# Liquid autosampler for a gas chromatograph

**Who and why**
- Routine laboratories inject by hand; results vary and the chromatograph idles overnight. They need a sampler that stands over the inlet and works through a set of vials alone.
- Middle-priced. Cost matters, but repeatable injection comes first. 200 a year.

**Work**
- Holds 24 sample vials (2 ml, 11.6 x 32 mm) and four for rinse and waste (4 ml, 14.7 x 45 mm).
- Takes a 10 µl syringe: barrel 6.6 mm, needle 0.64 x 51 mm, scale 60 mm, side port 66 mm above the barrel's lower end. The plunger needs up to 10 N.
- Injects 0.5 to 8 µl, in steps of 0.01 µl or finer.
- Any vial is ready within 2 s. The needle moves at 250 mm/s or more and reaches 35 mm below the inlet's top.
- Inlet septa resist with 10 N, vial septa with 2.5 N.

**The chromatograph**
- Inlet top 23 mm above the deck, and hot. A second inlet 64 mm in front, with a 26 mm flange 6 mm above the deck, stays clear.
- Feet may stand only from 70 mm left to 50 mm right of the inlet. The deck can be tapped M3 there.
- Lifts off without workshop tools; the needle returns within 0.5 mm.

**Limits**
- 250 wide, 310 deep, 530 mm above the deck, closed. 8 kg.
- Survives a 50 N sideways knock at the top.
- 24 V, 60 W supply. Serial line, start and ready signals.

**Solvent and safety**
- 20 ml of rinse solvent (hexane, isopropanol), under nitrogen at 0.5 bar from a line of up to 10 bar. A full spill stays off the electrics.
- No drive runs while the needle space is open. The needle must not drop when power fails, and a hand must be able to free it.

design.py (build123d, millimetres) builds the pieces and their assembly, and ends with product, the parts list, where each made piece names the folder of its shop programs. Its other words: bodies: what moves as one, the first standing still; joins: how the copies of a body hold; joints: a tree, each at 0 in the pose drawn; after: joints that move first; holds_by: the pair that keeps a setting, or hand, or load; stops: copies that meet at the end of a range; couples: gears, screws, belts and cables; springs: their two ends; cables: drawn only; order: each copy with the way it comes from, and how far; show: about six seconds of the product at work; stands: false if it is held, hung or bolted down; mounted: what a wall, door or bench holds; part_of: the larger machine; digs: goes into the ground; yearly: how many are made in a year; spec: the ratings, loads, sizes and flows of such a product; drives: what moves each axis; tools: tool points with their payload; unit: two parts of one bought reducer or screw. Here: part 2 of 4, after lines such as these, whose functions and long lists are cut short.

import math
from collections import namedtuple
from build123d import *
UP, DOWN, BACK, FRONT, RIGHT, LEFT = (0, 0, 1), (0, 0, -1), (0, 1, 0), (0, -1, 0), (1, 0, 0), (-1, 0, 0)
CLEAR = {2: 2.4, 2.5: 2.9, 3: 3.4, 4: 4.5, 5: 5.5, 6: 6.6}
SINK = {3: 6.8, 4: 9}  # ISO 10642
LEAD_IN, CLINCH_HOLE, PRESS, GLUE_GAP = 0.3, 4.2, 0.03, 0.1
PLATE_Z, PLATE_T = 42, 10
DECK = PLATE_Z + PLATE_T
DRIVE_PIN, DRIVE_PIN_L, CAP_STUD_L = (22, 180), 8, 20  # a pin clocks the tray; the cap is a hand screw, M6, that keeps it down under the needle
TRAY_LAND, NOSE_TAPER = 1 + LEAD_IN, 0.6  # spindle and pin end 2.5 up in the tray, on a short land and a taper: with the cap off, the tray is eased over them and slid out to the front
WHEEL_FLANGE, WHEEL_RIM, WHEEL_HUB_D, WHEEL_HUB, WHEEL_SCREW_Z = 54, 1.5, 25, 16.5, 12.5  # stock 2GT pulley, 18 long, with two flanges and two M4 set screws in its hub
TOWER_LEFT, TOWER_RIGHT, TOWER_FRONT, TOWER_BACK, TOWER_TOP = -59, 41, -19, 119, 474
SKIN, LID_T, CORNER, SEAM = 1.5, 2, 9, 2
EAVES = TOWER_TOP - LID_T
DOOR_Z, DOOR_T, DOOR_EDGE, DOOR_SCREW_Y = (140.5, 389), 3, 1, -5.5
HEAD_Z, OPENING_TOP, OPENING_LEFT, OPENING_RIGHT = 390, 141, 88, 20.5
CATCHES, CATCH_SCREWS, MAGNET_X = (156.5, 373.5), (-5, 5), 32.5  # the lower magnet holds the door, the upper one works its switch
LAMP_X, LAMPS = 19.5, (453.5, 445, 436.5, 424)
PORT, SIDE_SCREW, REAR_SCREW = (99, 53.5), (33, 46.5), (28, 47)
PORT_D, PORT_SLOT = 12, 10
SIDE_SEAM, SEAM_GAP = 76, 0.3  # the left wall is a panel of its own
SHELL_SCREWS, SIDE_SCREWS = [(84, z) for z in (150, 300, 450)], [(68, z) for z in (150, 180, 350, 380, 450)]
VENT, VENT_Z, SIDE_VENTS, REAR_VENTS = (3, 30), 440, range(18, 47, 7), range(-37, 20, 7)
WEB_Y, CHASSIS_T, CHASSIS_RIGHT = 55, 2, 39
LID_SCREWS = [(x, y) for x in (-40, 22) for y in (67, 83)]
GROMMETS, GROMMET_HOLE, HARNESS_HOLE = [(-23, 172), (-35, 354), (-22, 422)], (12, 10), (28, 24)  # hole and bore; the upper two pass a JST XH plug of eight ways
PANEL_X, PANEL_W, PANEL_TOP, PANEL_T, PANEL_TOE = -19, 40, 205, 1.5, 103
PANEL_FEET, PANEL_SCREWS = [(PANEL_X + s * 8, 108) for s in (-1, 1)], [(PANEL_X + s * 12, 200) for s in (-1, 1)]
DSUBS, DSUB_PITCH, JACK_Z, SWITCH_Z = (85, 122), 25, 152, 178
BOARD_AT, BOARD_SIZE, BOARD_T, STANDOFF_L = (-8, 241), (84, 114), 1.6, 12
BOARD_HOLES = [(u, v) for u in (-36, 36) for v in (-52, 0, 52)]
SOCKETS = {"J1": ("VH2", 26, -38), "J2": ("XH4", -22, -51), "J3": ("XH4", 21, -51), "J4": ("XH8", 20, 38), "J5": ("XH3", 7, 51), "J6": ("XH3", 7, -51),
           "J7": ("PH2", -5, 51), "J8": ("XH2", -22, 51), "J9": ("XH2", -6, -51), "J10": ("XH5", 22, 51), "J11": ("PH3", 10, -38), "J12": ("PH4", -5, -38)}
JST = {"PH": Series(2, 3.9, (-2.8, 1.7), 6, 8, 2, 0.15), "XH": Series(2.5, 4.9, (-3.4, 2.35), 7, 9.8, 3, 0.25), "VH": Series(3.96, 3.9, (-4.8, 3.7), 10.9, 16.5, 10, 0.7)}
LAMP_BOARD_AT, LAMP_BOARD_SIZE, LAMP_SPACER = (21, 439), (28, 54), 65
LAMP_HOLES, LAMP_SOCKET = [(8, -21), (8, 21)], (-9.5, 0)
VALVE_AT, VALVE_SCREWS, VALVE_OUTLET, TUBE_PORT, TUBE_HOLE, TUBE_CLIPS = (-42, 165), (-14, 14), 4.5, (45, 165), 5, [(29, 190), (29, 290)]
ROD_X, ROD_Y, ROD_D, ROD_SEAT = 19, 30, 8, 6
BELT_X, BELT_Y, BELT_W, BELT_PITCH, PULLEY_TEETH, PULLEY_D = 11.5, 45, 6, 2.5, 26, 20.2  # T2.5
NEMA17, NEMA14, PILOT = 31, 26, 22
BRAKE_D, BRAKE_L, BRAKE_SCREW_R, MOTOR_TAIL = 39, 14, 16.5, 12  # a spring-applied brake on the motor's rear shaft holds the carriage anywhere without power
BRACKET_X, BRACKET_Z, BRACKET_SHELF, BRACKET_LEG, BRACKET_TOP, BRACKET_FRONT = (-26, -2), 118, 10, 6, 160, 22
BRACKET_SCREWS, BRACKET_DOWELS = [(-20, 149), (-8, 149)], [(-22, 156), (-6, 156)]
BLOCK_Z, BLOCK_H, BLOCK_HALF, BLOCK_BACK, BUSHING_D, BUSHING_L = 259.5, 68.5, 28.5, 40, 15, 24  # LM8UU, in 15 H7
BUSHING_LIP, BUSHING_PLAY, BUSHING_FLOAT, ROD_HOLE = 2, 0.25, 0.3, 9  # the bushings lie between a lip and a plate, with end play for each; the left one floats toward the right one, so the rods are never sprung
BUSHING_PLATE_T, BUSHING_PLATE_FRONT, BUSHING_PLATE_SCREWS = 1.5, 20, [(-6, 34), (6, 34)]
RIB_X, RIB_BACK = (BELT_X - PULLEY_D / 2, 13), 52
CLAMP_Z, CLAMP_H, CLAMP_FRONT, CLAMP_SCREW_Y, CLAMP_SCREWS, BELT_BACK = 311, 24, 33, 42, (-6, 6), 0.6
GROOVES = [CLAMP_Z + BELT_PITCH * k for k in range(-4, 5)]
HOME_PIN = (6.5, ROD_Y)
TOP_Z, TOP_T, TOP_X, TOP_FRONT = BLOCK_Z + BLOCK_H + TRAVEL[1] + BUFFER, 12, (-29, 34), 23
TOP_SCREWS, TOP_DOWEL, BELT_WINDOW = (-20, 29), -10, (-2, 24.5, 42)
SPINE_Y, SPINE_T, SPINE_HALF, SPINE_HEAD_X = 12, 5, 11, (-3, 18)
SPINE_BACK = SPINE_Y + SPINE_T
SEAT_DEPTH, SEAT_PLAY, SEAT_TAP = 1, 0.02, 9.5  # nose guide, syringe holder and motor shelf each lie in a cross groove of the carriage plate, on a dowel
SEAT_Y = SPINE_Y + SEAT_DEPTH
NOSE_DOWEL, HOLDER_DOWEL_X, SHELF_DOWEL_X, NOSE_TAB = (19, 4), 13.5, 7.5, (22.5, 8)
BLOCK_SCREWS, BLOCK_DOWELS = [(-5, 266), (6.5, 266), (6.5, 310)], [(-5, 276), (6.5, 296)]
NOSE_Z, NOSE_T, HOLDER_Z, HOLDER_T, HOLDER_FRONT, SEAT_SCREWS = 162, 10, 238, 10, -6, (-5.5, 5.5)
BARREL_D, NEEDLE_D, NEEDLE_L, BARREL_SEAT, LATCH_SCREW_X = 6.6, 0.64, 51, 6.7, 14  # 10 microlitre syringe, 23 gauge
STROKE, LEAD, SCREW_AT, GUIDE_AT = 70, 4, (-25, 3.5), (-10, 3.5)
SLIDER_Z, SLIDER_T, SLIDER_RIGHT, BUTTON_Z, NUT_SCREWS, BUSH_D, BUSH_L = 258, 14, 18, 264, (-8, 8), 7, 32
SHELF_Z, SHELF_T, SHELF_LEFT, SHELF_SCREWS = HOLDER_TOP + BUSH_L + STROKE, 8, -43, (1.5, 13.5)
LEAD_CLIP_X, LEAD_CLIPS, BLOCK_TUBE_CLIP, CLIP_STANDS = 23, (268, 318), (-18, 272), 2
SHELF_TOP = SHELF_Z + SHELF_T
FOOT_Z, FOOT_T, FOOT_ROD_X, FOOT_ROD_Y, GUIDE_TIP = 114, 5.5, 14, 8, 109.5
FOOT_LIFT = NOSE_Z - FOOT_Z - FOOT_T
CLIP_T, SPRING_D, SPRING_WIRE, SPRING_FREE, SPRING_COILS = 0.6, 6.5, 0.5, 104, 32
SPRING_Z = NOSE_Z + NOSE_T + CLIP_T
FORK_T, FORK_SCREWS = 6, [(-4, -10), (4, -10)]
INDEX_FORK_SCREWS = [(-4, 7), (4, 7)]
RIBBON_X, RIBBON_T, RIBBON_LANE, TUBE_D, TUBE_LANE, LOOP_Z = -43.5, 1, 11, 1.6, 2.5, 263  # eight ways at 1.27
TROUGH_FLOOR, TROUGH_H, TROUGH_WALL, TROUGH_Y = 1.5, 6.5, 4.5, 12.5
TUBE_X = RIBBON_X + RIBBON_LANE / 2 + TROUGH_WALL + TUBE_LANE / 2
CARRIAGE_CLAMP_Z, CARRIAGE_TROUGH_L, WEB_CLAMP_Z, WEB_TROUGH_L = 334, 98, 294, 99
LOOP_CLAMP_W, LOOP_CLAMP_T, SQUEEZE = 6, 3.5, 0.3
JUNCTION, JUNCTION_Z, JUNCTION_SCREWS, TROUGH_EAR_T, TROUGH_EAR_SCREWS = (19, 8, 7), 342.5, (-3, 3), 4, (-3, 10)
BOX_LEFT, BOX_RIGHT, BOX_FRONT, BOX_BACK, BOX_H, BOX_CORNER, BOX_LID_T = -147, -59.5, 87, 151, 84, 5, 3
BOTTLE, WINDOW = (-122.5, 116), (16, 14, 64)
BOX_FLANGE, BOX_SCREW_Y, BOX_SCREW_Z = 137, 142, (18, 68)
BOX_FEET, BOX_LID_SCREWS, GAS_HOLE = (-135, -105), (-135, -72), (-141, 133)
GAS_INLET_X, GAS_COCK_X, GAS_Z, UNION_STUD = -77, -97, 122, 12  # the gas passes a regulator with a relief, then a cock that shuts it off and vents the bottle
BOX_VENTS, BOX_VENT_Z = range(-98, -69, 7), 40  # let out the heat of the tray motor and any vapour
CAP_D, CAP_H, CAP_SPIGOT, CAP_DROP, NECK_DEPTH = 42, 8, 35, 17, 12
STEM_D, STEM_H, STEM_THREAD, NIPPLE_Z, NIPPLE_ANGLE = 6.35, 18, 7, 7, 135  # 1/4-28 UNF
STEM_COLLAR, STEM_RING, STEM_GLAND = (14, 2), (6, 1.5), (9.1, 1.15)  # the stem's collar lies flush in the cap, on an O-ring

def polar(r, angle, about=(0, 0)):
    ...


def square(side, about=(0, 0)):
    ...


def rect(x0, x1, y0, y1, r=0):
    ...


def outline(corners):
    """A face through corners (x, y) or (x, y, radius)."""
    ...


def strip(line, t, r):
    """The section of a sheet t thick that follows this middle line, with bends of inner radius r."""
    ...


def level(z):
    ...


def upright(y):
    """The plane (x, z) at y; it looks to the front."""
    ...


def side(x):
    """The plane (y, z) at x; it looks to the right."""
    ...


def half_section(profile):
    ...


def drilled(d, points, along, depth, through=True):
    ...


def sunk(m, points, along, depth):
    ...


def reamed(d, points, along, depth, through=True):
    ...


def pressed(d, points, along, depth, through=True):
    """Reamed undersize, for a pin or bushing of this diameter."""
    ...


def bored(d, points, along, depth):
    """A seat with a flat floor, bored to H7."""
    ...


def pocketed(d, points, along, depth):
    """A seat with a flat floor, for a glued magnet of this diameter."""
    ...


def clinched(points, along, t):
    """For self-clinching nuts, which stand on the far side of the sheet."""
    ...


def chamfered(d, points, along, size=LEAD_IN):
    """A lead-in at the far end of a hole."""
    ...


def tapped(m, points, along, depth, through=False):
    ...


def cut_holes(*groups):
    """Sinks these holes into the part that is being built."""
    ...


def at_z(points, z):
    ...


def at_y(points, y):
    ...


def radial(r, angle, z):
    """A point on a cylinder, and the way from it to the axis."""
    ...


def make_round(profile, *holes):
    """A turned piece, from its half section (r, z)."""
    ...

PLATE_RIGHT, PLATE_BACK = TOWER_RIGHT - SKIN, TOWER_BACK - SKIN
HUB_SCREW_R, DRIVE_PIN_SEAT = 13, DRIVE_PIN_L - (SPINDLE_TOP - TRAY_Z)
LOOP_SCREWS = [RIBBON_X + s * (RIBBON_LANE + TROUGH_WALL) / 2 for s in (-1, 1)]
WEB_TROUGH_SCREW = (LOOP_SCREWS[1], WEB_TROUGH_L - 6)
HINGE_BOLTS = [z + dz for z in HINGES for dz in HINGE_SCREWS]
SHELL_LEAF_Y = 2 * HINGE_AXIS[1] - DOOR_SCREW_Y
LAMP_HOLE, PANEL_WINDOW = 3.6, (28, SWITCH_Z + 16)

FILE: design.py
def make_shell():
    left, right, back = TOWER_LEFT + SKIN / 2, TOWER_RIGHT - SKIN / 2, TOWER_BACK - SKIN / 2
    with BuildPart() as shell:
        extrude(level(PLATE_Z) * strip([(left, SIDE_SEAM), (left, back), (right, back), (right, SEAM)], SKIN, SKIN), EAVES - PLATE_Z)
        with BuildSketch(side(TOWER_RIGHT - SKIN)):
            add(outline(rect(-10, OPENING_RIGHT, 0, OPENING_TOP, 2)))
            with Locations(PORT):
                Circle(PORT_D / 2)
                Rectangle(PORT_SLOT, 20, align=(Align.CENTER, Align.MAX))
            with Locations(SIDE_SCREW):
                Circle(CLEAR[3] / 2)
        extrude(amount=SKIN, mode=Mode.SUBTRACT)
        with BuildSketch(side(TOWER_LEFT)):  # the carousel passes under the left wall
            add(outline(rect(-10, OPENING_LEFT, 0, OPENING_TOP, 2)))
            with Locations(*SHELL_SCREWS):
                Circle(CLEAR[3] / 2)
        extrude(amount=SKIN, mode=Mode.SUBTRACT)
        extrude(outline(rect(TOWER_LEFT - 1, REAR_SCREW[0] - 10, 0, TOWER_BACK + 1)), DECK, mode=Mode.SUBTRACT)  # here it stands on the base plate
        with BuildSketch(upright(TOWER_BACK)):  # rear wall
            add(outline(rect(PANEL_X - PANEL_WINDOW[0] / 2, PANEL_X + PANEL_WINDOW[0] / 2, 0, PANEL_WINDOW[1], 3)))
            with Locations(REAR_SCREW, *PANEL_SCREWS):
                Circle(CLEAR[3] / 2)
            with Locations(*[(x, VENT_Z) for x in REAR_VENTS]):
                SlotOverall(VENT[1], VENT[0], rotation=90)
        extrude(amount=SKIN, mode=Mode.SUBTRACT)
    return shell.part


def make_side_panel():  # carries the door's hinges
    with BuildPart() as panel:
        with BuildSketch(side(TOWER_LEFT)):
            add(outline([(SEAM, OPENING_TOP, 1), (SIDE_SEAM - SEAM_GAP, OPENING_TOP), (SIDE_SEAM - SEAM_GAP, EAVES), (SEAM, EAVES)]))
            with Locations(*SIDE_SCREWS):
                Circle(CLEAR[3] / 2, mode=Mode.SUBTRACT)
            with Locations(*[(SHELL_LEAF_Y, z) for z in HINGE_BOLTS]):
                Circle(CLINCH_HOLE / 2, mode=Mode.SUBTRACT)
            with Locations(TUBE_PORT):  # the valve's inlet fitting passes through a grommet here
                Circle(GROMMET_HOLE[0] / 2, mode=Mode.SUBTRACT)
            with Locations(*[(y, VENT_Z) for y in SIDE_VENTS]):
                SlotOverall(VENT[1], VENT[0], rotation=90, mode=Mode.SUBTRACT)
        extrude(amount=SKIN)
    return panel.part


def front_wrap(t, edge):
    """Section of the head cover and the door: round the two front corners, back to y = edge."""
    left, right, front = TOWER_LEFT + t / 2, TOWER_RIGHT - t / 2, TOWER_FRONT + t / 2
    return strip([(left, edge), (left, front), (right, front), (right, edge)], t, CORNER - t)


def make_head_cover():
    with BuildPart() as head:
        extrude(front_wrap(SKIN, SEAM - SEAM_GAP), EAVES - HEAD_Z)
        cut_holes(drilled(LAMP_HOLE, at_y([(LAMP_X, z - HEAD_Z) for z in LAMPS], TOWER_FRONT), BACK, SKIN))
    return head.part


def make_tower_lid():
    with BuildPart() as lid:
        with BuildSketch():
            add(outline([(TOWER_LEFT, TOWER_FRONT, CORNER), (TOWER_RIGHT, TOWER_FRONT, CORNER), (TOWER_RIGHT, TOWER_BACK, 2 * SKIN), (TOWER_LEFT, TOWER_BACK, 2 * SKIN)]))
            with Locations(*LID_SCREWS):
                Circle(CLEAR[3] / 2, mode=Mode.SUBTRACT)
        extrude(amount=LID_T)
    return lid.part


DOOR_HOLES = {"catches": drilled(CLEAR[2.5], [(TOWER_RIGHT, DOOR_SCREW_Y, z + dz - DOOR_Z[0]) for z in CATCHES for dz in CATCH_SCREWS], LEFT, DOOR_T),
              "hinges": drilled(CLEAR[2.5], [(TOWER_LEFT, DOOR_SCREW_Y, z - DOOR_Z[0]) for z in HINGE_BOLTS], RIGHT, DOOR_T)}


def make_door():
    with BuildPart() as door:
        extrude(front_wrap(DOOR_T, DOOR_EDGE), DOOR_Z[1] - DOOR_Z[0])
        cut_holes(*DOOR_HOLES.values())
    return door.part


# Magnet holder: z = 0 is the face of the magnet's side, y runs up the door
CATCH_W, CATCH_H, CATCH_DEPTH, MAGNET_D, MAGNET_PROUD = 10, 18, 11.3, 6, 0.2
CATCH_EDGE = MAGNET_X - (TOWER_RIGHT - DOOR_T)
CATCH_HOLES = {"magnet": pocketed(MAGNET_D, [(0, 0, 0)], DOWN, 3 - MAGNET_PROUD),
               "screws": tapped(2.5, [(CATCH_EDGE, v, DOOR_SCREW_Y - SEAM + MAGNET_PROUD) for v in CATCH_SCREWS], RIGHT, CATCH_W, True)}


def make_magnet_holder():
    with BuildPart() as holder:
        extrude(outline(rect(CATCH_EDGE, CATCH_EDGE + CATCH_W, -CATCH_H / 2, CATCH_H / 2, 1)), -CATCH_DEPTH)
        cut_holes(*CATCH_HOLES.values())
    return holder.part


PANEL_HOLES = {"shell": clinched([(x, PLATE_BACK, z - DECK) for x, z in PANEL_SCREWS], FRONT, PANEL_T),
               "foot": clinched(at_z(PANEL_FEET, 0), UP, PANEL_T),
               "sockets": drilled(3.1, [(PANEL_X, PLATE_BACK, z + s * DSUB_PITCH / 2 - DECK) for z in DSUBS for s in (-1, 1)], FRONT, PANEL_T)}


DSUB_CUTOUT, JACK_HOLE, SWITCH_CUTOUT = (11.4, 20.5), 8.2, (12.9, 19.2)  # DE-9 mounted from behind, 5.5 x 2.1 jack, 19 x 13 rocker


def make_connector_panel():
    t = PANEL_T
    with BuildPart() as panel:
        extrude(side(PANEL_X - PANEL_W / 2) * strip([(PLATE_BACK - t / 2, PANEL_TOP - DECK), (PLATE_BACK - t / 2, t / 2), (PANEL_TOE, t / 2)], t, t), PANEL_W)
        with BuildSketch(upright(PLATE_BACK)):
            with Locations(*[(PANEL_X, z - DECK) for z in DSUBS]):
                RectangleRounded(*DSUB_CUTOUT, 1.5)
            with Locations((PANEL_X, JACK_Z - DECK)):
                Circle(JACK_HOLE / 2)
            with Locations((PANEL_X, SWITCH_Z - DECK)):
                Rectangle(*SWITCH_CUTOUT)
        extrude(amount=t, mode=Mode.SUBTRACT)
        cut_holes(*PANEL_HOLES.values())
    return panel.part


def make_board(size, holes, *pin_holes):
    with BuildPart() as board:
        with BuildSketch():
            RectangleRounded(*size, 2)
            with Locations(*holes):
                Circle(1.6, mode=Mode.SUBTRACT)
        extrude(amount=BOARD_T)
        cut_holes(*pin_holes)
    return board.part


SUPPLY_PINS = drilled(1.7, [(SOCKETS["J1"][1] + s * JST["VH"].pitch / 2, SOCKETS["J1"][2], 0) for s in (-1, 1)], UP, BOARD_T)  # JST VH


def make_main_board():
    return make_board(BOARD_SIZE, BOARD_HOLES, SUPPLY_PINS)


LAMP_PLACES = [(LAMP_X - LAMP_BOARD_AT[0], z - LAMP_BOARD_AT[1]) for z in LAMPS]


def make_lamp_board():
    return make_board(LAMP_BOARD_SIZE, LAMP_HOLES)


# ================================================================ carriage guide
BRACKET_HOLES = {"rod": reamed(ROD_D, [(-ROD_X, ROD_Y, BRACKET_SHELF)], DOWN, ROD_SEAT, False),
                 "screws": tapped(4, [(x, WEB_Y, z - BRACKET_Z) for x, z in BRACKET_SCREWS], FRONT, BRACKET_LEG, True),
                 "dowels": pressed(3, [(x, WEB_Y, z - BRACKET_Z) for x, z in BRACKET_DOWELS], FRONT, BRACKET_LEG)}


def make_rod_bracket():
    top, leg = BRACKET_TOP - BRACKET_Z, WEB_Y - BRACKET_LEG
    with BuildPart() as bracket:
        extrude(side(BRACKET_X[0]) * outline([(BRACKET_FRONT, 0, 1), (WEB_Y, 0), (WEB_Y, top), (leg, top, 1), (leg, BRACKET_SHELF, 5.5), (BRACKET_FRONT, BRACKET_SHELF, 1)]), BRACKET_X[1] - BRACKET_X[0])
        cut_holes(*BRACKET_HOLES.values())
    return bracket.part


HOME_FORK = Pos(*HOME_PIN, TOP_T) * Rot(0, 0, -90)
TOP_HOLES = {"rods": reamed(ROD_D, at_z([(-ROD_X, ROD_Y), (ROD_X, ROD_Y)], TOP_T), DOWN, TOP_T),
             "flag": drilled(5, [(*HOME_PIN, TOP_T)], DOWN, TOP_T),
             "fork": tapped(2, [tuple((HOME_FORK * Pos(*p)).position) for p in FORK_SCREWS], DOWN, 5),
             "screws": tapped(4, [(x, WEB_Y, TOP_T / 2) for x in TOP_SCREWS], FRONT, 10),
             "dowel": pressed(3, [(TOP_DOWEL, WEB_Y, TOP_T / 2)], FRONT, 6, False),
             "left set screw": tapped(4, [(TOP_X[0], ROD_Y, TOP_T / 2)], RIGHT, -TOP_X[0] - ROD_X - 3, True),
             "right set screw": tapped(4, [(TOP_X[1], ROD_Y, TOP_T / 2)], LEFT, TOP_X[1] - ROD_X - 3, True)}


def make_rod_block():
    x0, x1, y = BELT_WINDOW
    with BuildPart() as block:
        extrude(outline([(TOP_X[0], TOP_FRONT, 3), (TOP_X[1], TOP_FRONT, 3), (TOP_X[1], WEB_Y), (x1, WEB_Y), (x1, y, 3.5), (x0, y, 3.5), (x0, WEB_Y), (TOP_X[0], WEB_Y)]), TOP_T)
        cut_holes(*TOP_HOLES.values())
    return block.part


# ================================================================ carriage
STEP_H, RIGHT_SEAT, LEFT_SEAT = BUSHING_L + BUSHING_LIP, BLOCK_H - BUSHING_LIP, BUSHING_L + BUSHING_PLAY
BUSHING_GAP, LEFT_SEAT_SIZE = RIGHT_SEAT - 2 * (BUSHING_L + BUSHING_PLAY), (BUSHING_D + 2 * BUSHING_FLOAT, BUSHING_D + SEAT_PLAY)
BLOCK_HOLES = {"right bushings": bored(BUSHING_D, [(ROD_X, ROD_Y, 0)], UP, RIGHT_SEAT),
               "right rod": drilled(ROD_HOLE, [(ROD_X, ROD_Y, BLOCK_H)], DOWN, BUSHING_LIP),
               "left rod": drilled(ROD_HOLE, [(-ROD_X, ROD_Y, 0)], UP, STEP_H),
               "bushing plate": tapped(3, at_z(BUSHING_PLATE_SCREWS, 0), UP, 6),
               "screws": tapped(4, [(x, SPINE_BACK, z - BLOCK_Z) for x, z in BLOCK_SCREWS], BACK, 9),
               "dowels": pressed(3, [(x, SPINE_BACK, z - BLOCK_Z) for x, z in BLOCK_DOWELS], BACK, 6, False),
               "belt cap": tapped(3, [(RIB_X[0], CLAMP_SCREW_Y, CLAMP_Z + dz - BLOCK_Z) for dz in CLAMP_SCREWS], RIGHT, 7.5),
               "flag": pressed(3, [(*HOME_PIN, BLOCK_H)], DOWN, 8, False)}
GROOVE_W, GROOVE_DEPTH, GROOVE_FRONT, RIB_RELIEF = 1.5, 0.8, BELT_Y - 0.25, 1.5
PAD = (GROOVES[0] - BELT_PITCH / 2 - BLOCK_Z, GROOVES[-1] + BELT_PITCH / 2 - BLOCK_Z)
RIB_OUTLINE = [(RIB_X[0] + RIB_RELIEF, 0), (RIB_X[1], 0), (RIB_X[1], BLOCK_H), (RIB_X[0] + RIB_RELIEF, BLOCK_H), (RIB_X[0] + RIB_RELIEF, PAD[1] + RIB_RELIEF, 3),
               (RIB_X[0], PAD[1]), (RIB_X[0], PAD[0]), (RIB_X[0] + RIB_RELIEF, PAD[0] - RIB_RELIEF, 3)]


def make_bearing_block():
    with BuildPart() as block:
        extrude(upright(BLOCK_BACK) * outline([(-BLOCK_HALF, 0), (BLOCK_HALF, 0), (BLOCK_HALF, BLOCK_H), (RIB_X[0], BLOCK_H), (RIB_X[0], STEP_H, 6.5), (-BLOCK_HALF, STEP_H)]), BLOCK_BACK - SPINE_BACK)
        extrude(upright(RIB_BACK) * outline(RIB_OUTLINE), RIB_BACK - BLOCK_BACK)  # the rib takes the belt
        with BuildSketch():  # oblong seat of the left bushing
            with Locations((-ROD_X, ROD_Y)):
                SlotOverall(*LEFT_SEAT_SIZE)
        extrude(amount=LEFT_SEAT, mode=Mode.SUBTRACT)
        with BuildSketch(side(RIB_X[0])):  # grooves for the belt's teeth
            with Locations(*[(GROOVE_FRONT + 5, z - BLOCK_Z) for z in GROOVES]):
                SlotCenterToCenter(10, GROOVE_W)
        extrude(amount=GROOVE_DEPTH, mode=Mode.SUBTRACT)
        cut_holes(*BLOCK_HOLES.values())
    return block.part


def make_bushing_plate():
    with BuildPart() as plate:
        with BuildSketch():
            add(outline(rect(-BLOCK_HALF, BLOCK_HALF, BUSHING_PLATE_FRONT, BLOCK_BACK, 2)))
            with Locations((-ROD_X, ROD_Y), (ROD_X, ROD_Y)):
                Circle(ROD_HOLE / 2, mode=Mode.SUBTRACT)
            with Locations(*BUSHING_PLATE_SCREWS):
                Circle(CLEAR[3] / 2, mode=Mode.SUBTRACT)
        extrude(amount=BUSHING_PLATE_T)
    return plate.part


# Belt cap: z = 0 is its outer face, z runs toward the rib
CLAMP_T, HEEL_W = 3, 4
CLAMP_HOLES = drilled(CLEAR[3], [(CLAMP_SCREW_Y, v, CLAMP_T) for v in CLAMP_SCREWS], DOWN, CLAMP_T)


def make_belt_cap():
    with BuildPart() as cap:
        extrude(outline(rect(CLAMP_FRONT, RIB_BACK, -CLAMP_H / 2, CLAMP_H / 2)), CLAMP_T)
        extrude(outline(rect(CLAMP_FRONT, CLAMP_FRONT + HEEL_W, -CLAMP_H / 2, CLAMP_H / 2)), CLAMP_T + BELT_BACK)
        cut_holes(CLAMP_HOLES)
    return cap.part


SEAT_DOWELS = [(NOSE_DOWEL[0], NOSE_Z + NOSE_DOWEL[1]), (HOLDER_DOWEL_X, HOLDER_Z + HOLDER_T / 2), (SHELF_DOWEL_X, SHELF_Z + SHELF_T / 2)]
SPINE_HOLES = {"nose": sunk(3, [(x, SPINE_BACK, NOSE_T / 2) for x in SEAT_SCREWS], FRONT, SPINE_T),
               "holder": sunk(3, [(x, SPINE_BACK, HOLDER_Z + HOLDER_T / 2 - NOSE_Z) for x in SEAT_SCREWS], FRONT, SPINE_T),
               "shelf": sunk(3, [(x, SPINE_BACK, SHELF_Z + SHELF_T / 2 - NOSE_Z) for x in SHELF_SCREWS], FRONT, SPINE_T),
               "block": sunk(4, [(x, SPINE_Y, z - NOSE_Z) for x, z in BLOCK_SCREWS], BACK, SPINE_T),
               "dowels": reamed(3, [(x, SPINE_BACK, z - NOSE_Z) for x, z in BLOCK_DOWELS[:1] + SEAT_DOWELS], FRONT, SPINE_T)}
# The bearing block's lower dowel places the plate; the upper one only clocks it, in a slot that points at the lower
DOWEL_SLOT, DOWEL_SLOT_AT = (4, 3 + SEAT_PLAY), (BLOCK_DOWELS[1][0], BLOCK_DOWELS[1][1] - NOSE_Z)
DOWEL_SLOT_ANGLE = math.degrees(math.atan2(BLOCK_DOWELS[1][1] - BLOCK_DOWELS[0][1], BLOCK_DOWELS[1][0] - BLOCK_DOWELS[0][0]))
SPINE_GROOVES = [(z - NOSE_Z - SEAT_PLAY, z - NOSE_Z + t) for z, t in ((NOSE_Z, NOSE_T), (HOLDER_Z, HOLDER_T), (SHELF_Z, SHELF_T))]
SPINE_LIP, GROOVE_HALF = 3, NOSE_TAB[0] + 1


def make_carriage_plate():
    w, top, wide, narrow = SPINE_HALF, SHELF_TOP + SPINE_LIP - NOSE_Z, HOLDER_Z - NOSE_Z, BLOCK_Z + BUSHING_L - NOSE_Z
    left, right = SPINE_HEAD_X
    with BuildPart() as plate:
        extrude(upright(SPINE_BACK) * outline([(-w, 0, 1), (NOSE_TAB[0], 0, 1), (*NOSE_TAB, 1), (w, NOSE_TAB[1], 2), (w, wide - 12, 5), (right, wide - 5, 5), (right, top, 1), (left, top, 1),
                                               (left, narrow + 8, 5), (-w, narrow, 5)]), SPINE_T)
        extrude([upright(SEAT_Y) * outline(rect(-GROOVE_HALF, GROOVE_HALF, *span)) for span in SPINE_GROOVES], SEAT_DEPTH, mode=Mode.SUBTRACT)
        with BuildSketch(upright(SPINE_BACK)):
            with Locations(DOWEL_SLOT_AT):
                SlotOverall(*DOWEL_SLOT, rotation=DOWEL_SLOT_ANGLE)
        extrude(amount=SPINE_T, mode=Mode.SUBTRACT)
        chamfer(plate.faces().sort_by(Axis.Y)[-1].inner_wires()[0].edges(), LEAD_IN)
        cut_holes(*SPINE_HOLES.values())
    return plate.part


def fork_holes(t):
    return tapped(2, [(FOOT_ROD_X + u, FOOT_ROD_Y + v, t) for u, v in FORK_SCREWS], DOWN, 5)


def seat_holes(t, screws, dowel):
    """The holes in the back of a piece that lies in a groove of the carriage plate."""
    return {"screws": tapped(3, [(x, SEAT_Y, t / 2) for x in screws], FRONT, SEAT_TAP), "dowel": pressed(3, at_y([dowel], SEAT_Y), FRONT, 4, False)}


NOSE_LEFT, NOSE_FRONT, HOLDER_LEFT, SEAT_RIGHT, NEEDLE_SLIT, SLIT_L = -19, -7, -14, 22, 4.4, 10
NOSE_HOLES = {"barrel": reamed(BARREL_SEAT, [(0, 0, NOSE_T)], DOWN, NOSE_T),
              "foot rods": reamed(4.1, at_z([(-FOOT_ROD_X, FOOT_ROD_Y), (FOOT_ROD_X, FOOT_ROD_Y)], NOSE_T), DOWN, NOSE_T),
              "spring rod": drilled(4.2, [(0, FOOT_ROD_Y, NOSE_T)], DOWN, NOSE_T), "fork": fork_holes(NOSE_T), **seat_holes(NOSE_T, SEAT_SCREWS, NOSE_DOWEL)}


def make_nose_guide():
    with BuildPart() as nose:
        with BuildSketch():
            add(outline([(NOSE_LEFT, NOSE_FRONT, 3), (SEAT_RIGHT, NOSE_FRONT, 2), (SEAT_RIGHT, SEAT_Y, 1), (NOSE_LEFT, SEAT_Y, 1)]))
            with Locations((0, -SLIT_L / 2)):  # the needle comes in through this slit
                SlotCenterToCenter(SLIT_L, NEEDLE_SLIT, rotation=90, mode=Mode.SUBTRACT)
        extrude(amount=NOSE_T)
        cut_holes(*NOSE_HOLES.values())
    return nose.part


GUIDE_SEAT = 7
HOLDER_HOLES = {"spring rod": reamed(4, [(0, FOOT_ROD_Y, HOLDER_T)], DOWN, HOLDER_T), "guide rod": reamed(4, [(*GUIDE_AT, HOLDER_T)], DOWN, GUIDE_SEAT, False),
                "mouth for the spring rod": chamfered(4, [(0, FOOT_ROD_Y, 0)], UP, 0.6), "fork": fork_holes(HOLDER_T), **seat_holes(HOLDER_T, SEAT_SCREWS, (HOLDER_DOWEL_X, HOLDER_T / 2)),
                "latch": tapped(3, [(LATCH_SCREW_X, HOLDER_FRONT, HOLDER_T / 2)], BACK, 9)}


def make_syringe_holder():
    with BuildPart() as holder:
        with BuildSketch():
            add(outline(rect(HOLDER_LEFT, SEAT_RIGHT, HOLDER_FRONT, SEAT_Y, 1)))
            with Locations((0, -SLIT_L / 2)):
                SlotCenterToCenter(SLIT_L, BARREL_SEAT, rotation=90, mode=Mode.SUBTRACT)
        extrude(amount=HOLDER_T)
        cut_holes(*HOLDER_HOLES.values())
    return holder.part


LATCH_T, LATCH_HALF, LATCH_RIGHT, LATCH_HEEL, LATCH_LIP, FLANGE_H = 3, 7, 19, (-3, -0.1), (3, 4), 3
LATCH_HOLE = drilled(CLEAR[3], [(LATCH_SCREW_X, HOLDER_FRONT, HOLDER_T / 2)], FRONT, LATCH_T)


def make_syringe_latch():
    w, lip, top = LATCH_HALF, HOLDER_T + FLANGE_H, HOLDER_T + FLANGE_H + LATCH_LIP[0]
    with BuildPart() as latch:
        extrude(upright(HOLDER_FRONT) * outline([(-w, LATCH_HEEL[0]), (LATCH_RIGHT, LATCH_HEEL[0], 2), (LATCH_RIGHT, HOLDER_T, 2), (w, HOLDER_T, 2.5), (w, top), (-w, top)]), LATCH_T)
        extrude(upright(HOLDER_FRONT) * outline(rect(-w, w, *LATCH_HEEL)), HOLDER_FRONT + BARREL_D / 2)  # the heel hooks under the holder and bears on the barrel
        extrude(upright(HOLDER_FRONT) * outline(rect(-w, w, lip, top)), -LATCH_LIP[1])  # lip over the flange
        cut_holes(LATCH_HOLE)
    return latch.part


SLIDER_LEFT, SLIDER_Y, ROD_SLOT, BUTTON_CONE = -37, (-6, SPINE_Y - 0.8), 5.4, 1.5
SLIDER_HOLES = {"nut": reamed(9, [(*SCREW_AT, SLIDER_T)], DOWN, SLIDER_T), "bush": reamed(BUSH_D, [(*GUIDE_AT, SLIDER_T)], DOWN, SLIDER_T),
                "button": reamed(6, [(0, 0, SLIDER_T)], DOWN, SLIDER_T), "flag": pressed(3, [(FOOT_ROD_X, FOOT_ROD_Y, SLIDER_T)], DOWN, SLIDER_T),
                "cone that finds the button": chamfered(6, [(0, 0, 0)], UP, BUTTON_CONE),
                "nut screws": drilled(CLEAR[3], [(SCREW_AT[0] + dx, SCREW_AT[1], SLIDER_T) for dx in NUT_SCREWS], DOWN, SLIDER_T),
                "thumbscrew": tapped(3, [(SLIDER_RIGHT, 0, BUTTON_Z - SLIDER_Z)], LEFT, SLIDER_RIGHT - 2, True)}


def make_plunger_slider():
    with BuildPart() as slider:
        with BuildSketch():
            add(outline(rect(SLIDER_LEFT, SLIDER_RIGHT, *SLIDER_Y, 2)))
            with Locations((0, FOOT_ROD_Y + SLIT_L / 2)):  # the spring rod rises past it
                SlotCenterToCenter(SLIT_L, ROD_SLOT, rotation=90, mode=Mode.SUBTRACT)
        extrude(amount=SLIDER_T)
        cut_holes(*SLIDER_HOLES.values())
    return slider.part


BUSH_BORE = 4.05  # runs on the bought 4 h6 shaft


def make_slider_bush():
    r, bore = (BUSH_D + PRESS) / 2, BUSH_BORE / 2
    return make_round([(bore + LEAD_IN, 0), (r - 0.4, 0), (r, 0.4), (r, BUSH_L - 0.4), (r - 0.4, BUSH_L), (bore + LEAD_IN, BUSH_L), (bore, BUSH_L - LEAD_IN), (bore, LEAD_IN)])


SHELF_W, SHELF_ARM_FRONT = 36, -2
SHELF_HOLES = {"pilot": reamed(PILOT, [(*SCREW_AT, SHELF_T)], DOWN, SHELF_T),  # NEMA 14
               "motor": drilled(CLEAR[3], at_z(square(NEMA14, SCREW_AT), SHELF_T), DOWN, SHELF_T),
               "guide rod": reamed(4, [(*GUIDE_AT, SHELF_T)], DOWN, SHELF_T),
               **seat_holes(SHELF_T, SHELF_SCREWS, (SHELF_DOWEL_X, SHELF_T / 2)),
               "trough": tapped(3, [(SHELF_LEFT, y, SHELF_T / 2) for y in TROUGH_EAR_SCREWS], RIGHT, 5)}


def make_motor_shelf():
    front, back, neck, right = SCREW_AT[1] - SHELF_W / 2, SCREW_AT[1] + SHELF_W / 2, SHELF_LEFT + SHELF_W, SPINE_HEAD_X[1]
    with BuildPart() as shelf:
        extrude(outline([(SHELF_LEFT, front, 2), (neck, front, 3), (right, SHELF_ARM_FRONT, 3), (right, SEAT_Y), (neck, SEAT_Y, 3.5), (neck, back, 2), (SHELF_LEFT, back, 2)]), SHELF_T)
        cut_holes(*SHELF_HOLES.values())
    return shelf.part


GUIDE_D, FOOT_BAR_W, FOOT_NOSE_W = 5, 8, 10
FOOT_HOLES = {"guide": reamed(GUIDE_D, [(0, 0, FOOT_T)], DOWN, FOOT_T), "rods": pressed(4, at_z([(-FOOT_ROD_X, FOOT_ROD_Y), (FOOT_ROD_X, FOOT_ROD_Y)], FOOT_T), DOWN, FOOT_T),
              "spring rod": tapped(3, [(0, FOOT_ROD_Y, FOOT_T)], DOWN, FOOT_T, True)}


def make_guide_foot():
    x, y0, y1, w = FOOT_ROD_X + FOOT_BAR_W / 2, FOOT_ROD_Y - FOOT_BAR_W / 2, FOOT_ROD_Y + FOOT_BAR_W / 2, FOOT_NOSE_W / 2
    with BuildPart() as foot:
        extrude(outline([(-x, y0, 2), (-w, y0, 3.5), (-w, -w, 4), (w, -w, 4), (w, y0, 3.5), (x, y0, 2), (x, y1, 2), (-x, y1, 2)]), FOOT_T)
        cut_holes(*FOOT_HOLES.values())
    return foot.part


NEEDLE_HOLE, FUNNEL_D, FUNNEL_L, GUIDE_TIP_D, GUIDE_FLANGE_D, GUIDE_FLANGE_T = 0.8, 2.5, 5.5, 3.6, 6.4, 1


def make_needle_guide():
    """Of metal, since it comes down on the hot inlet."""
    seat, tip, bore, cone = (GUIDE_D + PRESS) / 2, GUIDE_TIP - FOOT_Z, NEEDLE_HOLE / 2, (FUNNEL_D - NEEDLE_HOLE) / 2 / math.tan(math.radians(59))
    nose, flange = GUIDE_TIP_D / 2, GUIDE_FLANGE_D / 2
    return make_round([(bore, tip), (nose - 0.3, tip), (nose, tip + 0.3), (nose, -GUIDE_FLANGE_T), (flange, -GUIDE_FLANGE_T), (flange, 0), (seat, 0), (seat, FOOT_T - 0.3), (seat - 0.3, FOOT_T),
                       (FUNNEL_D / 2, FOOT_T), (FUNNEL_D / 2, FOOT_T - FUNNEL_L), (bore, FOOT_T - FUNNEL_L - cone)])


M3_RELIEF, CLIP_D, CLIP_W = 2.3, 3.2, 0.65  # groove for DIN 6799 3.2
SPRING_ROD_D, CLIP_GROOVE, SPRING_ROD_STUD, STUD_RELIEF_W = 3.95, FOOT_LIFT + NOSE_T, 5.5, 1.5
SPRING_ROD_L = 160  # long enough to carry the free spring, which is threaded on before the rod enters the holder

def make_spring_rod():
    r, neck, root, g = SPRING_ROD_D / 2, M3_RELIEF / 2, CLIP_D / 2, CLIP_GROOVE
    return make_round([(0, -SPRING_ROD_STUD), (1.1, -SPRING_ROD_STUD), (1.5, 0.4 - SPRING_ROD_STUD), (1.5, -STUD_RELIEF_W), (neck, -STUD_RELIEF_W), (neck, 0), (r, 0), (r, g), (root, g), (root, g + CLIP_W), (r, g + CLIP_W),
                       (r, SPRING_ROD_L - 0.5), (r - 0.5, SPRING_ROD_L), (0, SPRING_ROD_L)])


def make_foot_spring():
    return make_round(rect(SPRING_D / 2 - SPRING_WIRE, SPRING_D / 2, 0, HOLDER_Z - SPRING_Z))


# ================================================================ rolling loop: y = 0 is the back of a trough, z = 0 the middle of its clamp
LANES, TONGUE_PLAY, TAPPING_PILOT = [(RIBBON_X, RIBBON_LANE, RIBBON_T), (TUBE_X, TUBE_LANE, TUBE_D)], 0.3, 1.7
TROUGH_X, TROUGH_END = (LOOP_SCREWS[0] - TROUGH_WALL / 2, TUBE_X + TUBE_LANE / 2 + TROUGH_FLOOR), LOOP_CLAMP_W / 2 + 1
LOOP_CLAMP_HOLES = drilled(CLEAR[2], [(x, TROUGH_H + LOOP_CLAMP_T, 0) for x in LOOP_SCREWS], FRONT, LOOP_CLAMP_T)
WEB_TROUGH_HOLES = {"clamp": drilled(CLEAR[2], [(x, TROUGH_H, 0) for x in LOOP_SCREWS], FRONT, TROUGH_H), "end": drilled(CLEAR[2], at_y([WEB_TROUGH_SCREW], TROUGH_H), FRONT, TROUGH_H)}
PAD_RIGHT, PAD_T = SLIDER_LEFT - 1, 9
CARRIAGE_TROUGH_HOLES = {"clamp": drilled(TAPPING_PILOT, [(x, TROUGH_H, 0) for x in LOOP_SCREWS], FRONT, TROUGH_H),
                         "junction": drilled(TAPPING_PILOT, [(RIBBON_X + dx, TROUGH_FLOOR, JUNCTION_Z - CARRIAGE_CLAMP_Z) for dx in JUNCTION_SCREWS], FRONT, PAD_T),
                         "ear": drilled(CLEAR[3], [(SHELF_LEFT - TROUGH_EAR_T, y - TROUGH_Y, SHELF_Z + SHELF_T / 2 - CARRIAGE_CLAMP_Z) for y in TROUGH_EAR_SCREWS], RIGHT, TROUGH_EAR_T)}


def trough_section():
    with BuildSketch() as section:
        add(outline(rect(*TROUGH_X, 0, TROUGH_H, 0.4)))
        add([outline(rect(x - w / 2, x + w / 2, TROUGH_FLOOR, TROUGH_H + 1, 0.3)) for x, w, _ in LANES], mode=Mode.SUBTRACT)
    return section.sketch


def make_web_trough():
    section = level(-TROUGH_END) * trough_section()
    with BuildPart() as trough:
        extrude(section, TROUGH_END + WEB_TROUGH_L, dir=UP)
        cut_holes(*WEB_TROUGH_HOLES.values())
    return trough.part


def make_carriage_trough():
    """Its floor keeps the loop from the plunger slider. A pad carries the junction, and an ear hangs it on the motor shelf."""
    section, pad_top = level(TROUGH_END) * trough_section(), JUNCTION_Z + JUNCTION[1] / 2 - CARRIAGE_CLAMP_Z
    with BuildPart() as trough:
        extrude(section, TROUGH_END + CARRIAGE_TROUGH_L, dir=DOWN)
        extrude(side(TROUGH_X[0]) * outline([(0, TROUGH_END - PAD_T), (TROUGH_FLOOR, TROUGH_END - PAD_T), (TROUGH_FLOOR, pad_top), (TROUGH_FLOOR - PAD_T, pad_top, 1), (TROUGH_FLOOR - PAD_T, TROUGH_END, 2)]), PAD_RIGHT - TROUGH_X[0])
        extrude(side(SHELF_LEFT) * outline(rect(TROUGH_EAR_SCREWS[0] - TROUGH_Y - SHELF_T / 2, TROUGH_FLOOR, TROUGH_END + 2, SHELF_TOP - CARRIAGE_CLAMP_Z, 1)), -TROUGH_EAR_T)
        cut_holes(*CARRIAGE_TROUGH_HOLES.values())
    return trough.part


def make_loop_clamp():
    """Screwed down on the walls of a trough, its two tongues squeeze the flat cable and the tube."""
    with BuildPart() as clamp:
        with BuildSketch(level(-LOOP_CLAMP_W / 2)):
            add(outline(rect(*TROUGH_X, TROUGH_H, TROUGH_H + LOOP_CLAMP_T, 0.4)))
            add([outline(rect(x - w / 2 + TONGUE_PLAY, x + w / 2 - TONGUE_PLAY, TROUGH_FLOOR + t - SQUEEZE, TROUGH_H + 1)) for x, w, t in LANES])
        extrude(amount=LOOP_CLAMP_W)
        cut_holes(LOOP_CLAMP_HOLES)
    return clamp.part


# ================================================================ solvent reservoir: built about the bottle's axis
def in_box(x, y, z=0):
    return x - BOTTLE[0], y - BOTTLE[1], z


def make_reservoir_housing():
    (left, front, _), (right, back, _) = in_box(BOX_LEFT + SKIN / 2, BOX_FRONT + SKIN / 2), in_box(BOX_RIGHT - SKIN / 2, BOX_BACK)
    with BuildPart() as housing:
        extrude(strip([(left, back), (left, front), (right, front), (right, back)], SKIN, BOX_CORNER - SKIN), BOX_H)
        extrude(upright(front + SKIN) * outline(rect(-WINDOW[0] / 2, WINDOW[0] / 2, *WINDOW[1:], 4)), 2 * SKIN, mode=Mode.SUBTRACT)  # shows the solvent's level
        for x, way in ((BOX_LEFT, RIGHT), (BOX_RIGHT, LEFT)):
            cut_holes(drilled(CLEAR[3], [in_box(x, BOX_SCREW_Y, z) for z in BOX_SCREW_Z], way, SKIN))
    return housing.part


BACK_HOLES = {"left": clinched([in_box(BOX_LEFT + SKIN, BOX_SCREW_Y, z) for z in BOX_SCREW_Z], RIGHT, SKIN),
              "right": clinched([in_box(BOX_RIGHT - SKIN, BOX_SCREW_Y, z) for z in BOX_SCREW_Z], LEFT, SKIN),
              "foot": clinched([in_box(x, BOX_SCREW_Y) for x in BOX_FEET], UP, SKIN),
              "lid": clinched([in_box(x, BOX_SCREW_Y, BOX_H) for x in BOX_LID_SCREWS], DOWN, SKIN)}


def make_reservoir_back():
    t = SKIN
    (left, back, _), (right, toe, _) = in_box(BOX_LEFT + 1.5 * t, BOX_BACK - t / 2), in_box(BOX_RIGHT - 1.5 * t, BOX_FLANGE)
    with BuildPart() as wall:
        extrude(level(4) * strip([(left, toe), (left, back), (right, back), (right, toe)], t, t), BOX_H - 8)
        extrude(side(left + 4.5) * strip([(back, 10), (back, t / 2), (toe, t / 2)], t, t), 41)
        extrude(side(left + 4.5) * strip([(back, BOX_H - 10), (back, BOX_H - t / 2), (toe, BOX_H - t / 2)], t, t), right - left - 9)
        with BuildSketch(upright(back + t / 2)):
            with Locations(*[(x - BOTTLE[0], BOX_VENT_Z) for x in BOX_VENTS]):
                SlotOverall(VENT[1], VENT[0], rotation=90)
        extrude(amount=t, mode=Mode.SUBTRACT)
        cut_holes(*(drilled(d, [in_box(x, BOX_BACK, GAS_Z - DECK)], FRONT, t) for d, x in ((8.2, GAS_INLET_X), (10.2, GAS_COCK_X))), *BACK_HOLES.values())
    return wall.part


BOX_LID_HOLES = sunk(3, [in_box(x, BOX_SCREW_Y, BOX_LID_T) for x in BOX_LID_SCREWS], DOWN, BOX_LID_T)


def make_reservoir_lid():
    (left, front, _), (right, back, _) = in_box(BOX_LEFT, BOX_FRONT), in_box(BOX_RIGHT, BOX_BACK)
    with BuildPart() as lid:
        with BuildSketch():
            add(outline([(left, front, BOX_CORNER), (right, front, BOX_CORNER), (right, back, 1), (left, back, 1)]))
            Circle(CAP_SPIGOT / 2, mode=Mode.SUBTRACT)
            with Locations(in_box(*GAS_HOLE)):
                Circle(TUBE_HOLE / 2, mode=Mode.SUBTRACT)
        extrude(amount=BOX_LID_T)
        cut_holes(BOX_LID_HOLES)
    return lid.part


NECK_D, NECK_CORE, NECK_PITCH, NECK_RELIEF, NECK_FLOOR = 18, 16.1, 3, (18.6, 4.5), NECK_DEPTH - CAP_DROP  # GL18, DIN 168-1: a shallow round thread, whose root on the glass is 15.98
COLLAR_SEAT_D, COLLAR_FLOOR = STEM_COLLAR[0] + 0.2, CAP_H - STEM_COLLAR[1]
GLAND_FLOOR = COLLAR_FLOOR - STEM_GLAND[1]
CAP_HOLE = tapped(5, [(0, 0, GLAND_FLOOR)], DOWN, GLAND_FLOOR - NECK_FLOOR, True)


def make_bottle_cap():
    spigot, relief, seat, gland = CAP_SPIGOT / 2 - 0.25, NECK_RELIEF[0] / 2, COLLAR_SEAT_D / 2, STEM_GLAND[0] / 2
    return make_round([(0, NECK_FLOOR), (relief, NECK_FLOOR), (relief, NECK_FLOOR - NECK_RELIEF[1]), (NECK_D / 2, NECK_FLOOR - NECK_RELIEF[1]), (NECK_D / 2, -CAP_DROP), (spigot - 1, -CAP_DROP), (spigot, 1 - CAP_DROP),
                       (spigot, 0), (CAP_D / 2, 0), (CAP_D / 2, CAP_H, 1), (seat, CAP_H), (seat, COLLAR_FLOOR), (gland, COLLAR_FLOOR), (gland, GLAND_FLOOR), (0, GLAND_FLOOR)], CAP_HOLE)


STEM_BORE, STEM_STUD, STEM_RELIEF, STUD_RELIEF, STUD_BORE, STUD_BORE_TOP = 2, 12.5, 5, 3.9, 2.3, 2
NIPPLE_D, NIPPLE_L, SEAL_T, SEAL_SQUEEZED, BOTTLE_D, BOTTLE_H = 2, 4, 1.2, 1, 29, 72
STEM_HOLE = drilled(NIPPLE_D + 0.05, *radial(STEM_D / 2, 0, NIPPLE_Z), STEM_D / 2, False)


def make_stem():
    """The dip tube passes through it; the gas goes down beside the tube."""
    r, bore, z, collar, under = STEM_D / 2, STEM_BORE / 2, STEM_H - STEM_THREAD, STEM_COLLAR[0] / 2, -STEM_COLLAR[1]
    return make_round([(bore, STUD_BORE_TOP + 0.1), (STUD_BORE / 2, STUD_BORE_TOP), (STUD_BORE / 2, -STEM_STUD), (1.9, -STEM_STUD), (2.5, 0.6 - STEM_STUD), (2.5, under - STUD_RELIEF_W),
                       (STUD_RELIEF / 2, under - STUD_RELIEF_W), (STUD_RELIEF / 2, under), (collar, under), (collar, 0), (r, 0, 0.4),
                       (r, z - STUD_RELIEF_W), (STEM_RELIEF / 2, z - STUD_RELIEF_W), (STEM_RELIEF / 2, z), (r, z), (r, STEM_H - 0.7), (r - 0.7, STEM_H), (bore, STEM_H)], STEM_HOLE)


# ================================================================ bought parts
def make_screw(kind, m, length):
    tip = [(0, -length), (0.38 * m, -length), (m / 2, 0.12 * m - length)]
    if kind == "cap":  # ISO 4762
        r, top = {2: 1.9, 3: 2.75, 4: 3.5, 5: 4.25}[m], m
        head = [(m / 2, 0), (r, 0), (r, 0.9 * m), (0.9 * r, m), (0, m)]
    elif kind == "button":  # ISO 7380
        r, top = 0.95 * m, 0.55 * m
        head = [(m / 2, 0), (r, 0), (r, 0.4 * m, 0.3 * m), (0.4 * m, top), (0, top)]
    elif kind == "sunk":  # ISO 10642, just under the face
        top = 1.12 * m - SINK[m] / 2
        head = [(m / 2, top - 0.62 * m), (1.12 * m, top), (0, top)]
    elif kind == "tapping":  # ISO 7049
        top, tip = 0.83 * m, [(0, -length), (0.2, -length), (m / 2, 0.8 * m - length)]
        head = [(m / 2, 0), (0.95 * m, 0), (0.95 * m, 0.48 * m), (0.64 * m, top), (0, top)]
    elif kind == "thumb":  # DIN 653
        return make_round(tip + [(m / 2, 0), (2 * m, 0, 0.3), (2 * m, 2.5, 0.3), (0, 2.5)])
    else:  # ISO 4026
        top, head = 0, [(m / 2, 0), (0, 0)]
    with BuildPart() as screw:
        revolve(half_section(tip + head), Axis.Z)
        with BuildSketch(level(top)):
            RegularPolygon((0.4 if kind == "cap" else 0.25 if kind == "set" else 0.31) * m, 6, major_radius=False)
        extrude(amount=-0.4 * m, mode=Mode.SUBTRACT)
    return screw.part


def make_hexagon(across, height, bore=0, stud=(0, 0), bore_depth=None):
    """A nut, or a spacer with a stud below."""
    with BuildPart() as nut:
        with BuildSketch():
            RegularPolygon(across / 2, 6, major_radius=False)
        extrude(amount=height)
        if stud[0]:
            Cylinder(stud[0] / 2, stud[1], align=(Align.CENTER, Align.CENTER, Align.MAX))
        if bore:
            cut_holes(drilled(bore, [(0, 0, height)], DOWN, bore_depth or height))
    return nut.part


def make_lock_nut(m, across, height, top):
    """ISO 10511"""
    with BuildPart() as nut:
        add(make_hexagon(across, height, m))
        revolve(half_section([(m / 2, height), (0.47 * across, height), (0.4 * across, top), (m / 2, top)]), Axis.Z)
    return nut.part


def make_clinch_nut(m):
    return make_round([(m / 2, -0.9), (CLINCH_HOLE / 2, -0.9), (CLINCH_HOLE / 2, 0), (3.15, 0), (3.15, 1.5), (m / 2, 1.5)])


def make_lead_clip():
    with BuildPart() as clip:
        extrude(outline(rect(-4, 4, -5, 5, 1)), 1)
        extrude(upright(3) * outline(rect(-2.6, 2.6, 0, CLIP_STANDS + 1.8, 0.6)), 6)
        extrude(upright(3) * outline(rect(-1.5, 1.5, CLIP_STANDS - 0.7, CLIP_STANDS + 0.7)), 6, mode=Mode.SUBTRACT)
    return clip.part


def make_tube_clip():
    with BuildPart() as clip:
        extrude(outline(rect(-6, 6, -5, 5, 1)), 1)
        extrude(upright(3) * outline(rect(-2, 2, 0, CLIP_STANDS + 2, 0.6)), 6)
        extrude(upright(3) * outline(rect(-0.6, 0.6, CLIP_STANDS, CLIP_STANDS + 2)), 6, mode=Mode.SUBTRACT)
        cut_holes(drilled(1.6, [(0, -3, CLIP_STANDS)], BACK, 6))
    return clip.part


def make_ring(bore, outside, length):
    return make_round(rect(bore / 2, outside / 2, 0, length))


def make_pin(d, length):
    c = 0.1 * min(d, 5)
    return make_round([(0, 0), (d / 2 - c, 0), (d / 2, c), (d / 2, length - c), (d / 2 - c, length), (0, length)])


def make_drive_pin():
    return make_round([(0, 0), (1.6, 0), (2, 0.4), (2, DRIVE_PIN_SEAT + TRAY_LAND), (2 - NOSE_TAPER, DRIVE_PIN_L), (0, DRIVE_PIN_L)])


def make_clip():
    with BuildPart() as clip:
        with BuildSketch():
            Circle(3.5)
            Circle(CLIP_D / 2, mode=Mode.SUBTRACT)
            Rectangle(4, 2.8, align=(Align.MIN, Align.CENTER), mode=Mode.SUBTRACT)
        extrude(amount=CLIP_T)
    return clip.part


def make_o_ring(bore, cord):
    with BuildPart() as ring:
        Torus((bore + cord) / 2, cord / 2)
    return ring.part


def make_grommet(hole, bore, wall):
    r, lip, inner = hole / 2, hole / 2 + min(2, hole / 4), bore / 2
    return make_round([(inner, -1.5), (lip, -1.5, 1), (lip, 0), (r, 0), (r, wall), (lip, wall), (lip, wall + 1.5, 1), (inner, wall + 1.5)])


def motor_holes(pattern):
    return tapped(3, at_z(square(pattern), 0), DOWN, 5)


MOTOR_L, SMALL_MOTOR_L = 40, 28
BRAKE_SCREWS = [polar(BRAKE_SCREW_R, 120 * k) for k in range(3)]
TAIL_HOLES = tapped(3, at_z(BRAKE_SCREWS, -MOTOR_L), UP, 5)


def make_stator(size, length, pattern, shaft, tail=False):
    """Stepper motor; its face lies at z = 0, the body below. tail: it has a rear shaft, and holes for a brake."""
    with BuildPart() as motor:
        for z0, z1, corner in ((0, 8, 3), (8, length - 9, 5.5), (length - 9, length, 3)):
            with BuildSketch(level(-z1)) as lamination:
                Rectangle(size, size)
                chamfer(lamination.vertices(), corner)
            extrude(amount=z1 - z0)
        Cylinder(PILOT / 2 - 0.02, 2, align=(Align.CENTER, Align.CENTER, Align.MIN))
        revolve(half_section([(0, 3), (shaft / 2 + 0.03, 3), (shaft / 2 + 0.03, -7.97), (9.3, -7.97), (9.3, 8.97 - length), (0, 8.97 - length)]), Axis.Z, mode=Mode.SUBTRACT)
        cut_holes(motor_holes(pattern))
        if tail:
            cut_holes(drilled(shaft + 0.06, [(0, 0, -length)], UP, 10), TAIL_HOLES)
    return motor.part


def make_rotor(length, shaft, reach, flat, tail=0):
    with BuildPart() as rotor:
        revolve(half_section([(0, reach), (shaft / 2 - 0.4, reach), (shaft / 2, reach - 0.4), (shaft / 2, -8), (9, -8), (9, 9 - length), (0, 9 - length)]), Axis.Z)
        if tail:
            revolve(half_section([(0, 9 - length), (shaft / 2, 9 - length), (shaft / 2, 0.4 - length - tail), (shaft / 2 - 0.4, -length - tail), (0, -length - tail)]), Axis.Z)
        if flat:
            extrude([level(z) * outline(rect(flat, shaft, -shaft, shaft)) for z in (4, -length - reach)], reach, mode=Mode.SUBTRACT)
    return rotor.part


BRAKE_DISC, BRAKE_HUB = (28, 2, 4.5), (10, 0.5, 10)  # diameter, from, to


def make_brake():
    r, bore, gap = BRAKE_D / 2, BRAKE_HUB[0] / 2 + 0.05, BRAKE_DISC[0] / 2 + 0.1
    return make_round([(bore, 0), (r, 0), (r, BRAKE_L, 0.5), (bore, BRAKE_L), (bore, BRAKE_DISC[2] + 0.05), (gap, BRAKE_DISC[2] + 0.05), (gap, BRAKE_DISC[1] - 0.05), (bore, BRAKE_DISC[1] - 0.05)],
                      drilled(3.2, at_z(BRAKE_SCREWS, 0), UP, BRAKE_L))


def make_brake_disc(shaft, flat):
    with BuildPart() as disc:
        for d, z0, z1 in (BRAKE_DISC, BRAKE_HUB):
            revolve(half_section(rect(0, d / 2, z0, z1)), Axis.Z)
        with BuildSketch():  # the bore has the shaft's flat
            Circle(shaft / 2)
            add(outline(rect(flat, shaft, -shaft, shaft)), mode=Mode.SUBTRACT)
        extrude(amount=BRAKE_L, mode=Mode.SUBTRACT)
    return disc.part


LEAD_NUT_HOLES = tapped(3, [(dx, 0, 0) for dx in NUT_SCREWS], UP, 4, True)


def make_lead_nut():
    with BuildPart() as nut:
        with BuildSketch():
            Circle(10.9)
            Rectangle(22, 12, mode=Mode.INTERSECT)
        extrude(amount=4)
        Cylinder(4.47, 12, align=(Align.CENTER, Align.CENTER, Align.MAX))
        cut_holes(drilled(6.06, [(0, 0, 4)], DOWN, 16), LEAD_NUT_HOLES)
    return nut.part


PULLEY_SCREWS = [tapped(3, *radial(8, a, 12), 6, True) for a in (0, 90)]  # the first bears on the shaft's flat
WHEEL_SCREWS = [tapped(4, *radial(WHEEL_HUB_D / 2, a, WHEEL_SCREW_Z), WHEEL_HUB_D / 2 - 3, True) for a in (0, 90)]


def make_pulley(teeth, d, width, bore, flange=0, rim=0, hub=0, screws=(), hub_d=16):
    """Timing pulley; the teeth lie from z = 0 to width."""
    with BuildPart() as pulley:
        with BuildSketch():
            Circle(d / 2)
            with PolarLocations(d / 2 - 0.1, teeth, 180 / teeth):
                Circle(0.3 * math.pi * d / teeth, mode=Mode.SUBTRACT)
        extrude(amount=width)
        if flange:
            revolve([half_section(rect(0, flange / 2, z, z + rim)) for z in (-rim, width)], Axis.Z)
        if hub:
            revolve(half_section([(0, width), (hub_d / 2, width), (hub_d / 2, hub, 0.5), (0, hub)]), Axis.Z)
        cut_holes(drilled(bore, [(0, 0, -rim)], UP, 30), *screws)
    return pulley.part


def make_belt(d0, d1, span, pitch, phase):
    """Closed timing belt round two pulleys, at the origin and at y = span; teeth are drawn on the free runs."""
    slant, rings = math.asin((d0 - d1) / 2 / span), []
    out, run = Vector(math.cos(slant), math.sin(slant)), Vector(-math.sin(slant), math.cos(slant))
    for more in (BELT_BACK, 0):
        a, b = out * (d0 / 2 + more), Vector(0, span) + out * (d1 / 2 + more)
        marks = [] if more else [s for k in range(int(span / pitch) + 1) if d0 / 4 + 2 < (s := phase % pitch + k * pitch) < (b - a).length - d1 / 4 - 2]
        right = [a, *(a + run * (s + u * pitch) - out * h for s in marks for u, h in ((-0.29, 0), (-0.19, 0.7), (0.19, 0.7), (0.29, 0))), b]
        left = [Vector(-p.X, p.Y) for p in reversed(right)]
        rings.append(Wire([*(Edge.make_line(p, q) for p, q in zip(right, right[1:])), Edge.make_three_point_arc(b, (0, span + d1 / 2 + more), left[0]),
                           *(Edge.make_line(p, q) for p, q in zip(left, left[1:])), Edge.make_three_point_arc(left[-1], (0, -d0 / 2 - more), a)]))
    with BuildPart() as belt:
        extrude(Face(rings[0], rings[1:]), BELT_W, dir=UP)
    return belt.part


def make_fork():
    """Slotted optical switch that lies flat; the beam crosses at the origin."""
    with BuildPart() as fork:
        extrude(outline([(-6.7, -13), (6.7, -13), (6.7, 3.5), (3, 3.5), (3, -3), (-3, -3), (-3, 3.5), (-6.7, 3.5)]), FORK_T)
        cut_holes(drilled(2.2, at_z(FORK_SCREWS, 0), UP, FORK_T))
    return fork.part


def make_index_fork():
    with BuildPart() as fork:
        extrude(outline(rect(-6.7, 6.7, -2.5, 10.5)), 2)
        extrude([outline(rect(x, x + 3.7, -2.5, 2.5)) for x in (-6.7, 3)], 12)
        cut_holes(drilled(2.2, at_z(INDEX_FORK_SCREWS, 0), UP, 2))
    return fork.part


def make_case(size, holes=(), d=0):
    """A plain plastic case that stands on z = 0."""
    with BuildPart() as case:
        extrude(outline(rect(-size[0] / 2, size[0] / 2, -size[1] / 2, size[1] / 2, 0.6)), size[2])
        if holes:
            cut_holes(drilled(d, at_z(holes, 0), UP, size[2]))
    return case.part


def make_socket(series, ways):
    """JST header with its keyed plug in it."""
    w, (front, back), wall = series.pitch * (ways - 1) + series.ends, series.across, 0.8
    with BuildPart() as socket:
        extrude(outline(rect(-w / 2, w / 2, front, back)), series.height)
        extrude(outline(rect(wall - w / 2, w / 2 - wall, front + wall, back - wall)), series.mated)
    return socket.part


LAMP_LEGS = 2.6


def make_lamp():
    with BuildPart() as lamp:
        revolve(half_section([(0, 0), (1.9, 0), (1.9, 1), (1.5, 1), (1.5, 5.2, 1.4), (0, 5.2)]), Axis.Z)
        Cylinder(2, LAMP_LEGS, align=(Align.CENTER, Align.CENTER, Align.MAX))  # its nylon spacer
    return lamp.part


DSUB_FLANGE, DSUB_BODY = 1, 8


def make_dsub():
    """DE-9"""
    with BuildPart() as socket:
        extrude(outline(rect(-6.3, 6.3, -15.4, 15.4, 1)), DSUB_FLANGE)
        extrude(outline([(-4.1, -8.5, 2), (4.1, -7, 2), (4.1, 7, 2), (-4.1, 8.5, 2)]), 7)
        extrude(outline(rect(-5.4, 5.4, -9.65, 9.65, 2)), -DSUB_BODY)
        cut_holes(drilled(3.1, [(0, s * DSUB_PITCH / 2, 1) for s in (-1, 1)], DOWN, 1), drilled(1, [(x, 2.77 * k, 7) for x, row in ((-1.42, range(-2, 3)), (1.42, (-1.5, -0.5, 0.5, 1.5))) for k in row], DOWN, 4))
    return socket.part


def make_rocker():
    with BuildPart() as switch:
        extrude(outline(rect(-9.5, 9.5, -6.35, 6.35)), -11)
        extrude(outline(rect(-3.9, 3.9, -2.4, 2.4)), -17.1)
        extrude(outline(rect(-10.5, 10.5, -7.5, 7.5)), 2)
        extrude(upright(5) * outline([(-8.3, 2), (8.3, 2), (8.3, 5.1), (-8.3, 3.1)]), 10)
    return switch.part
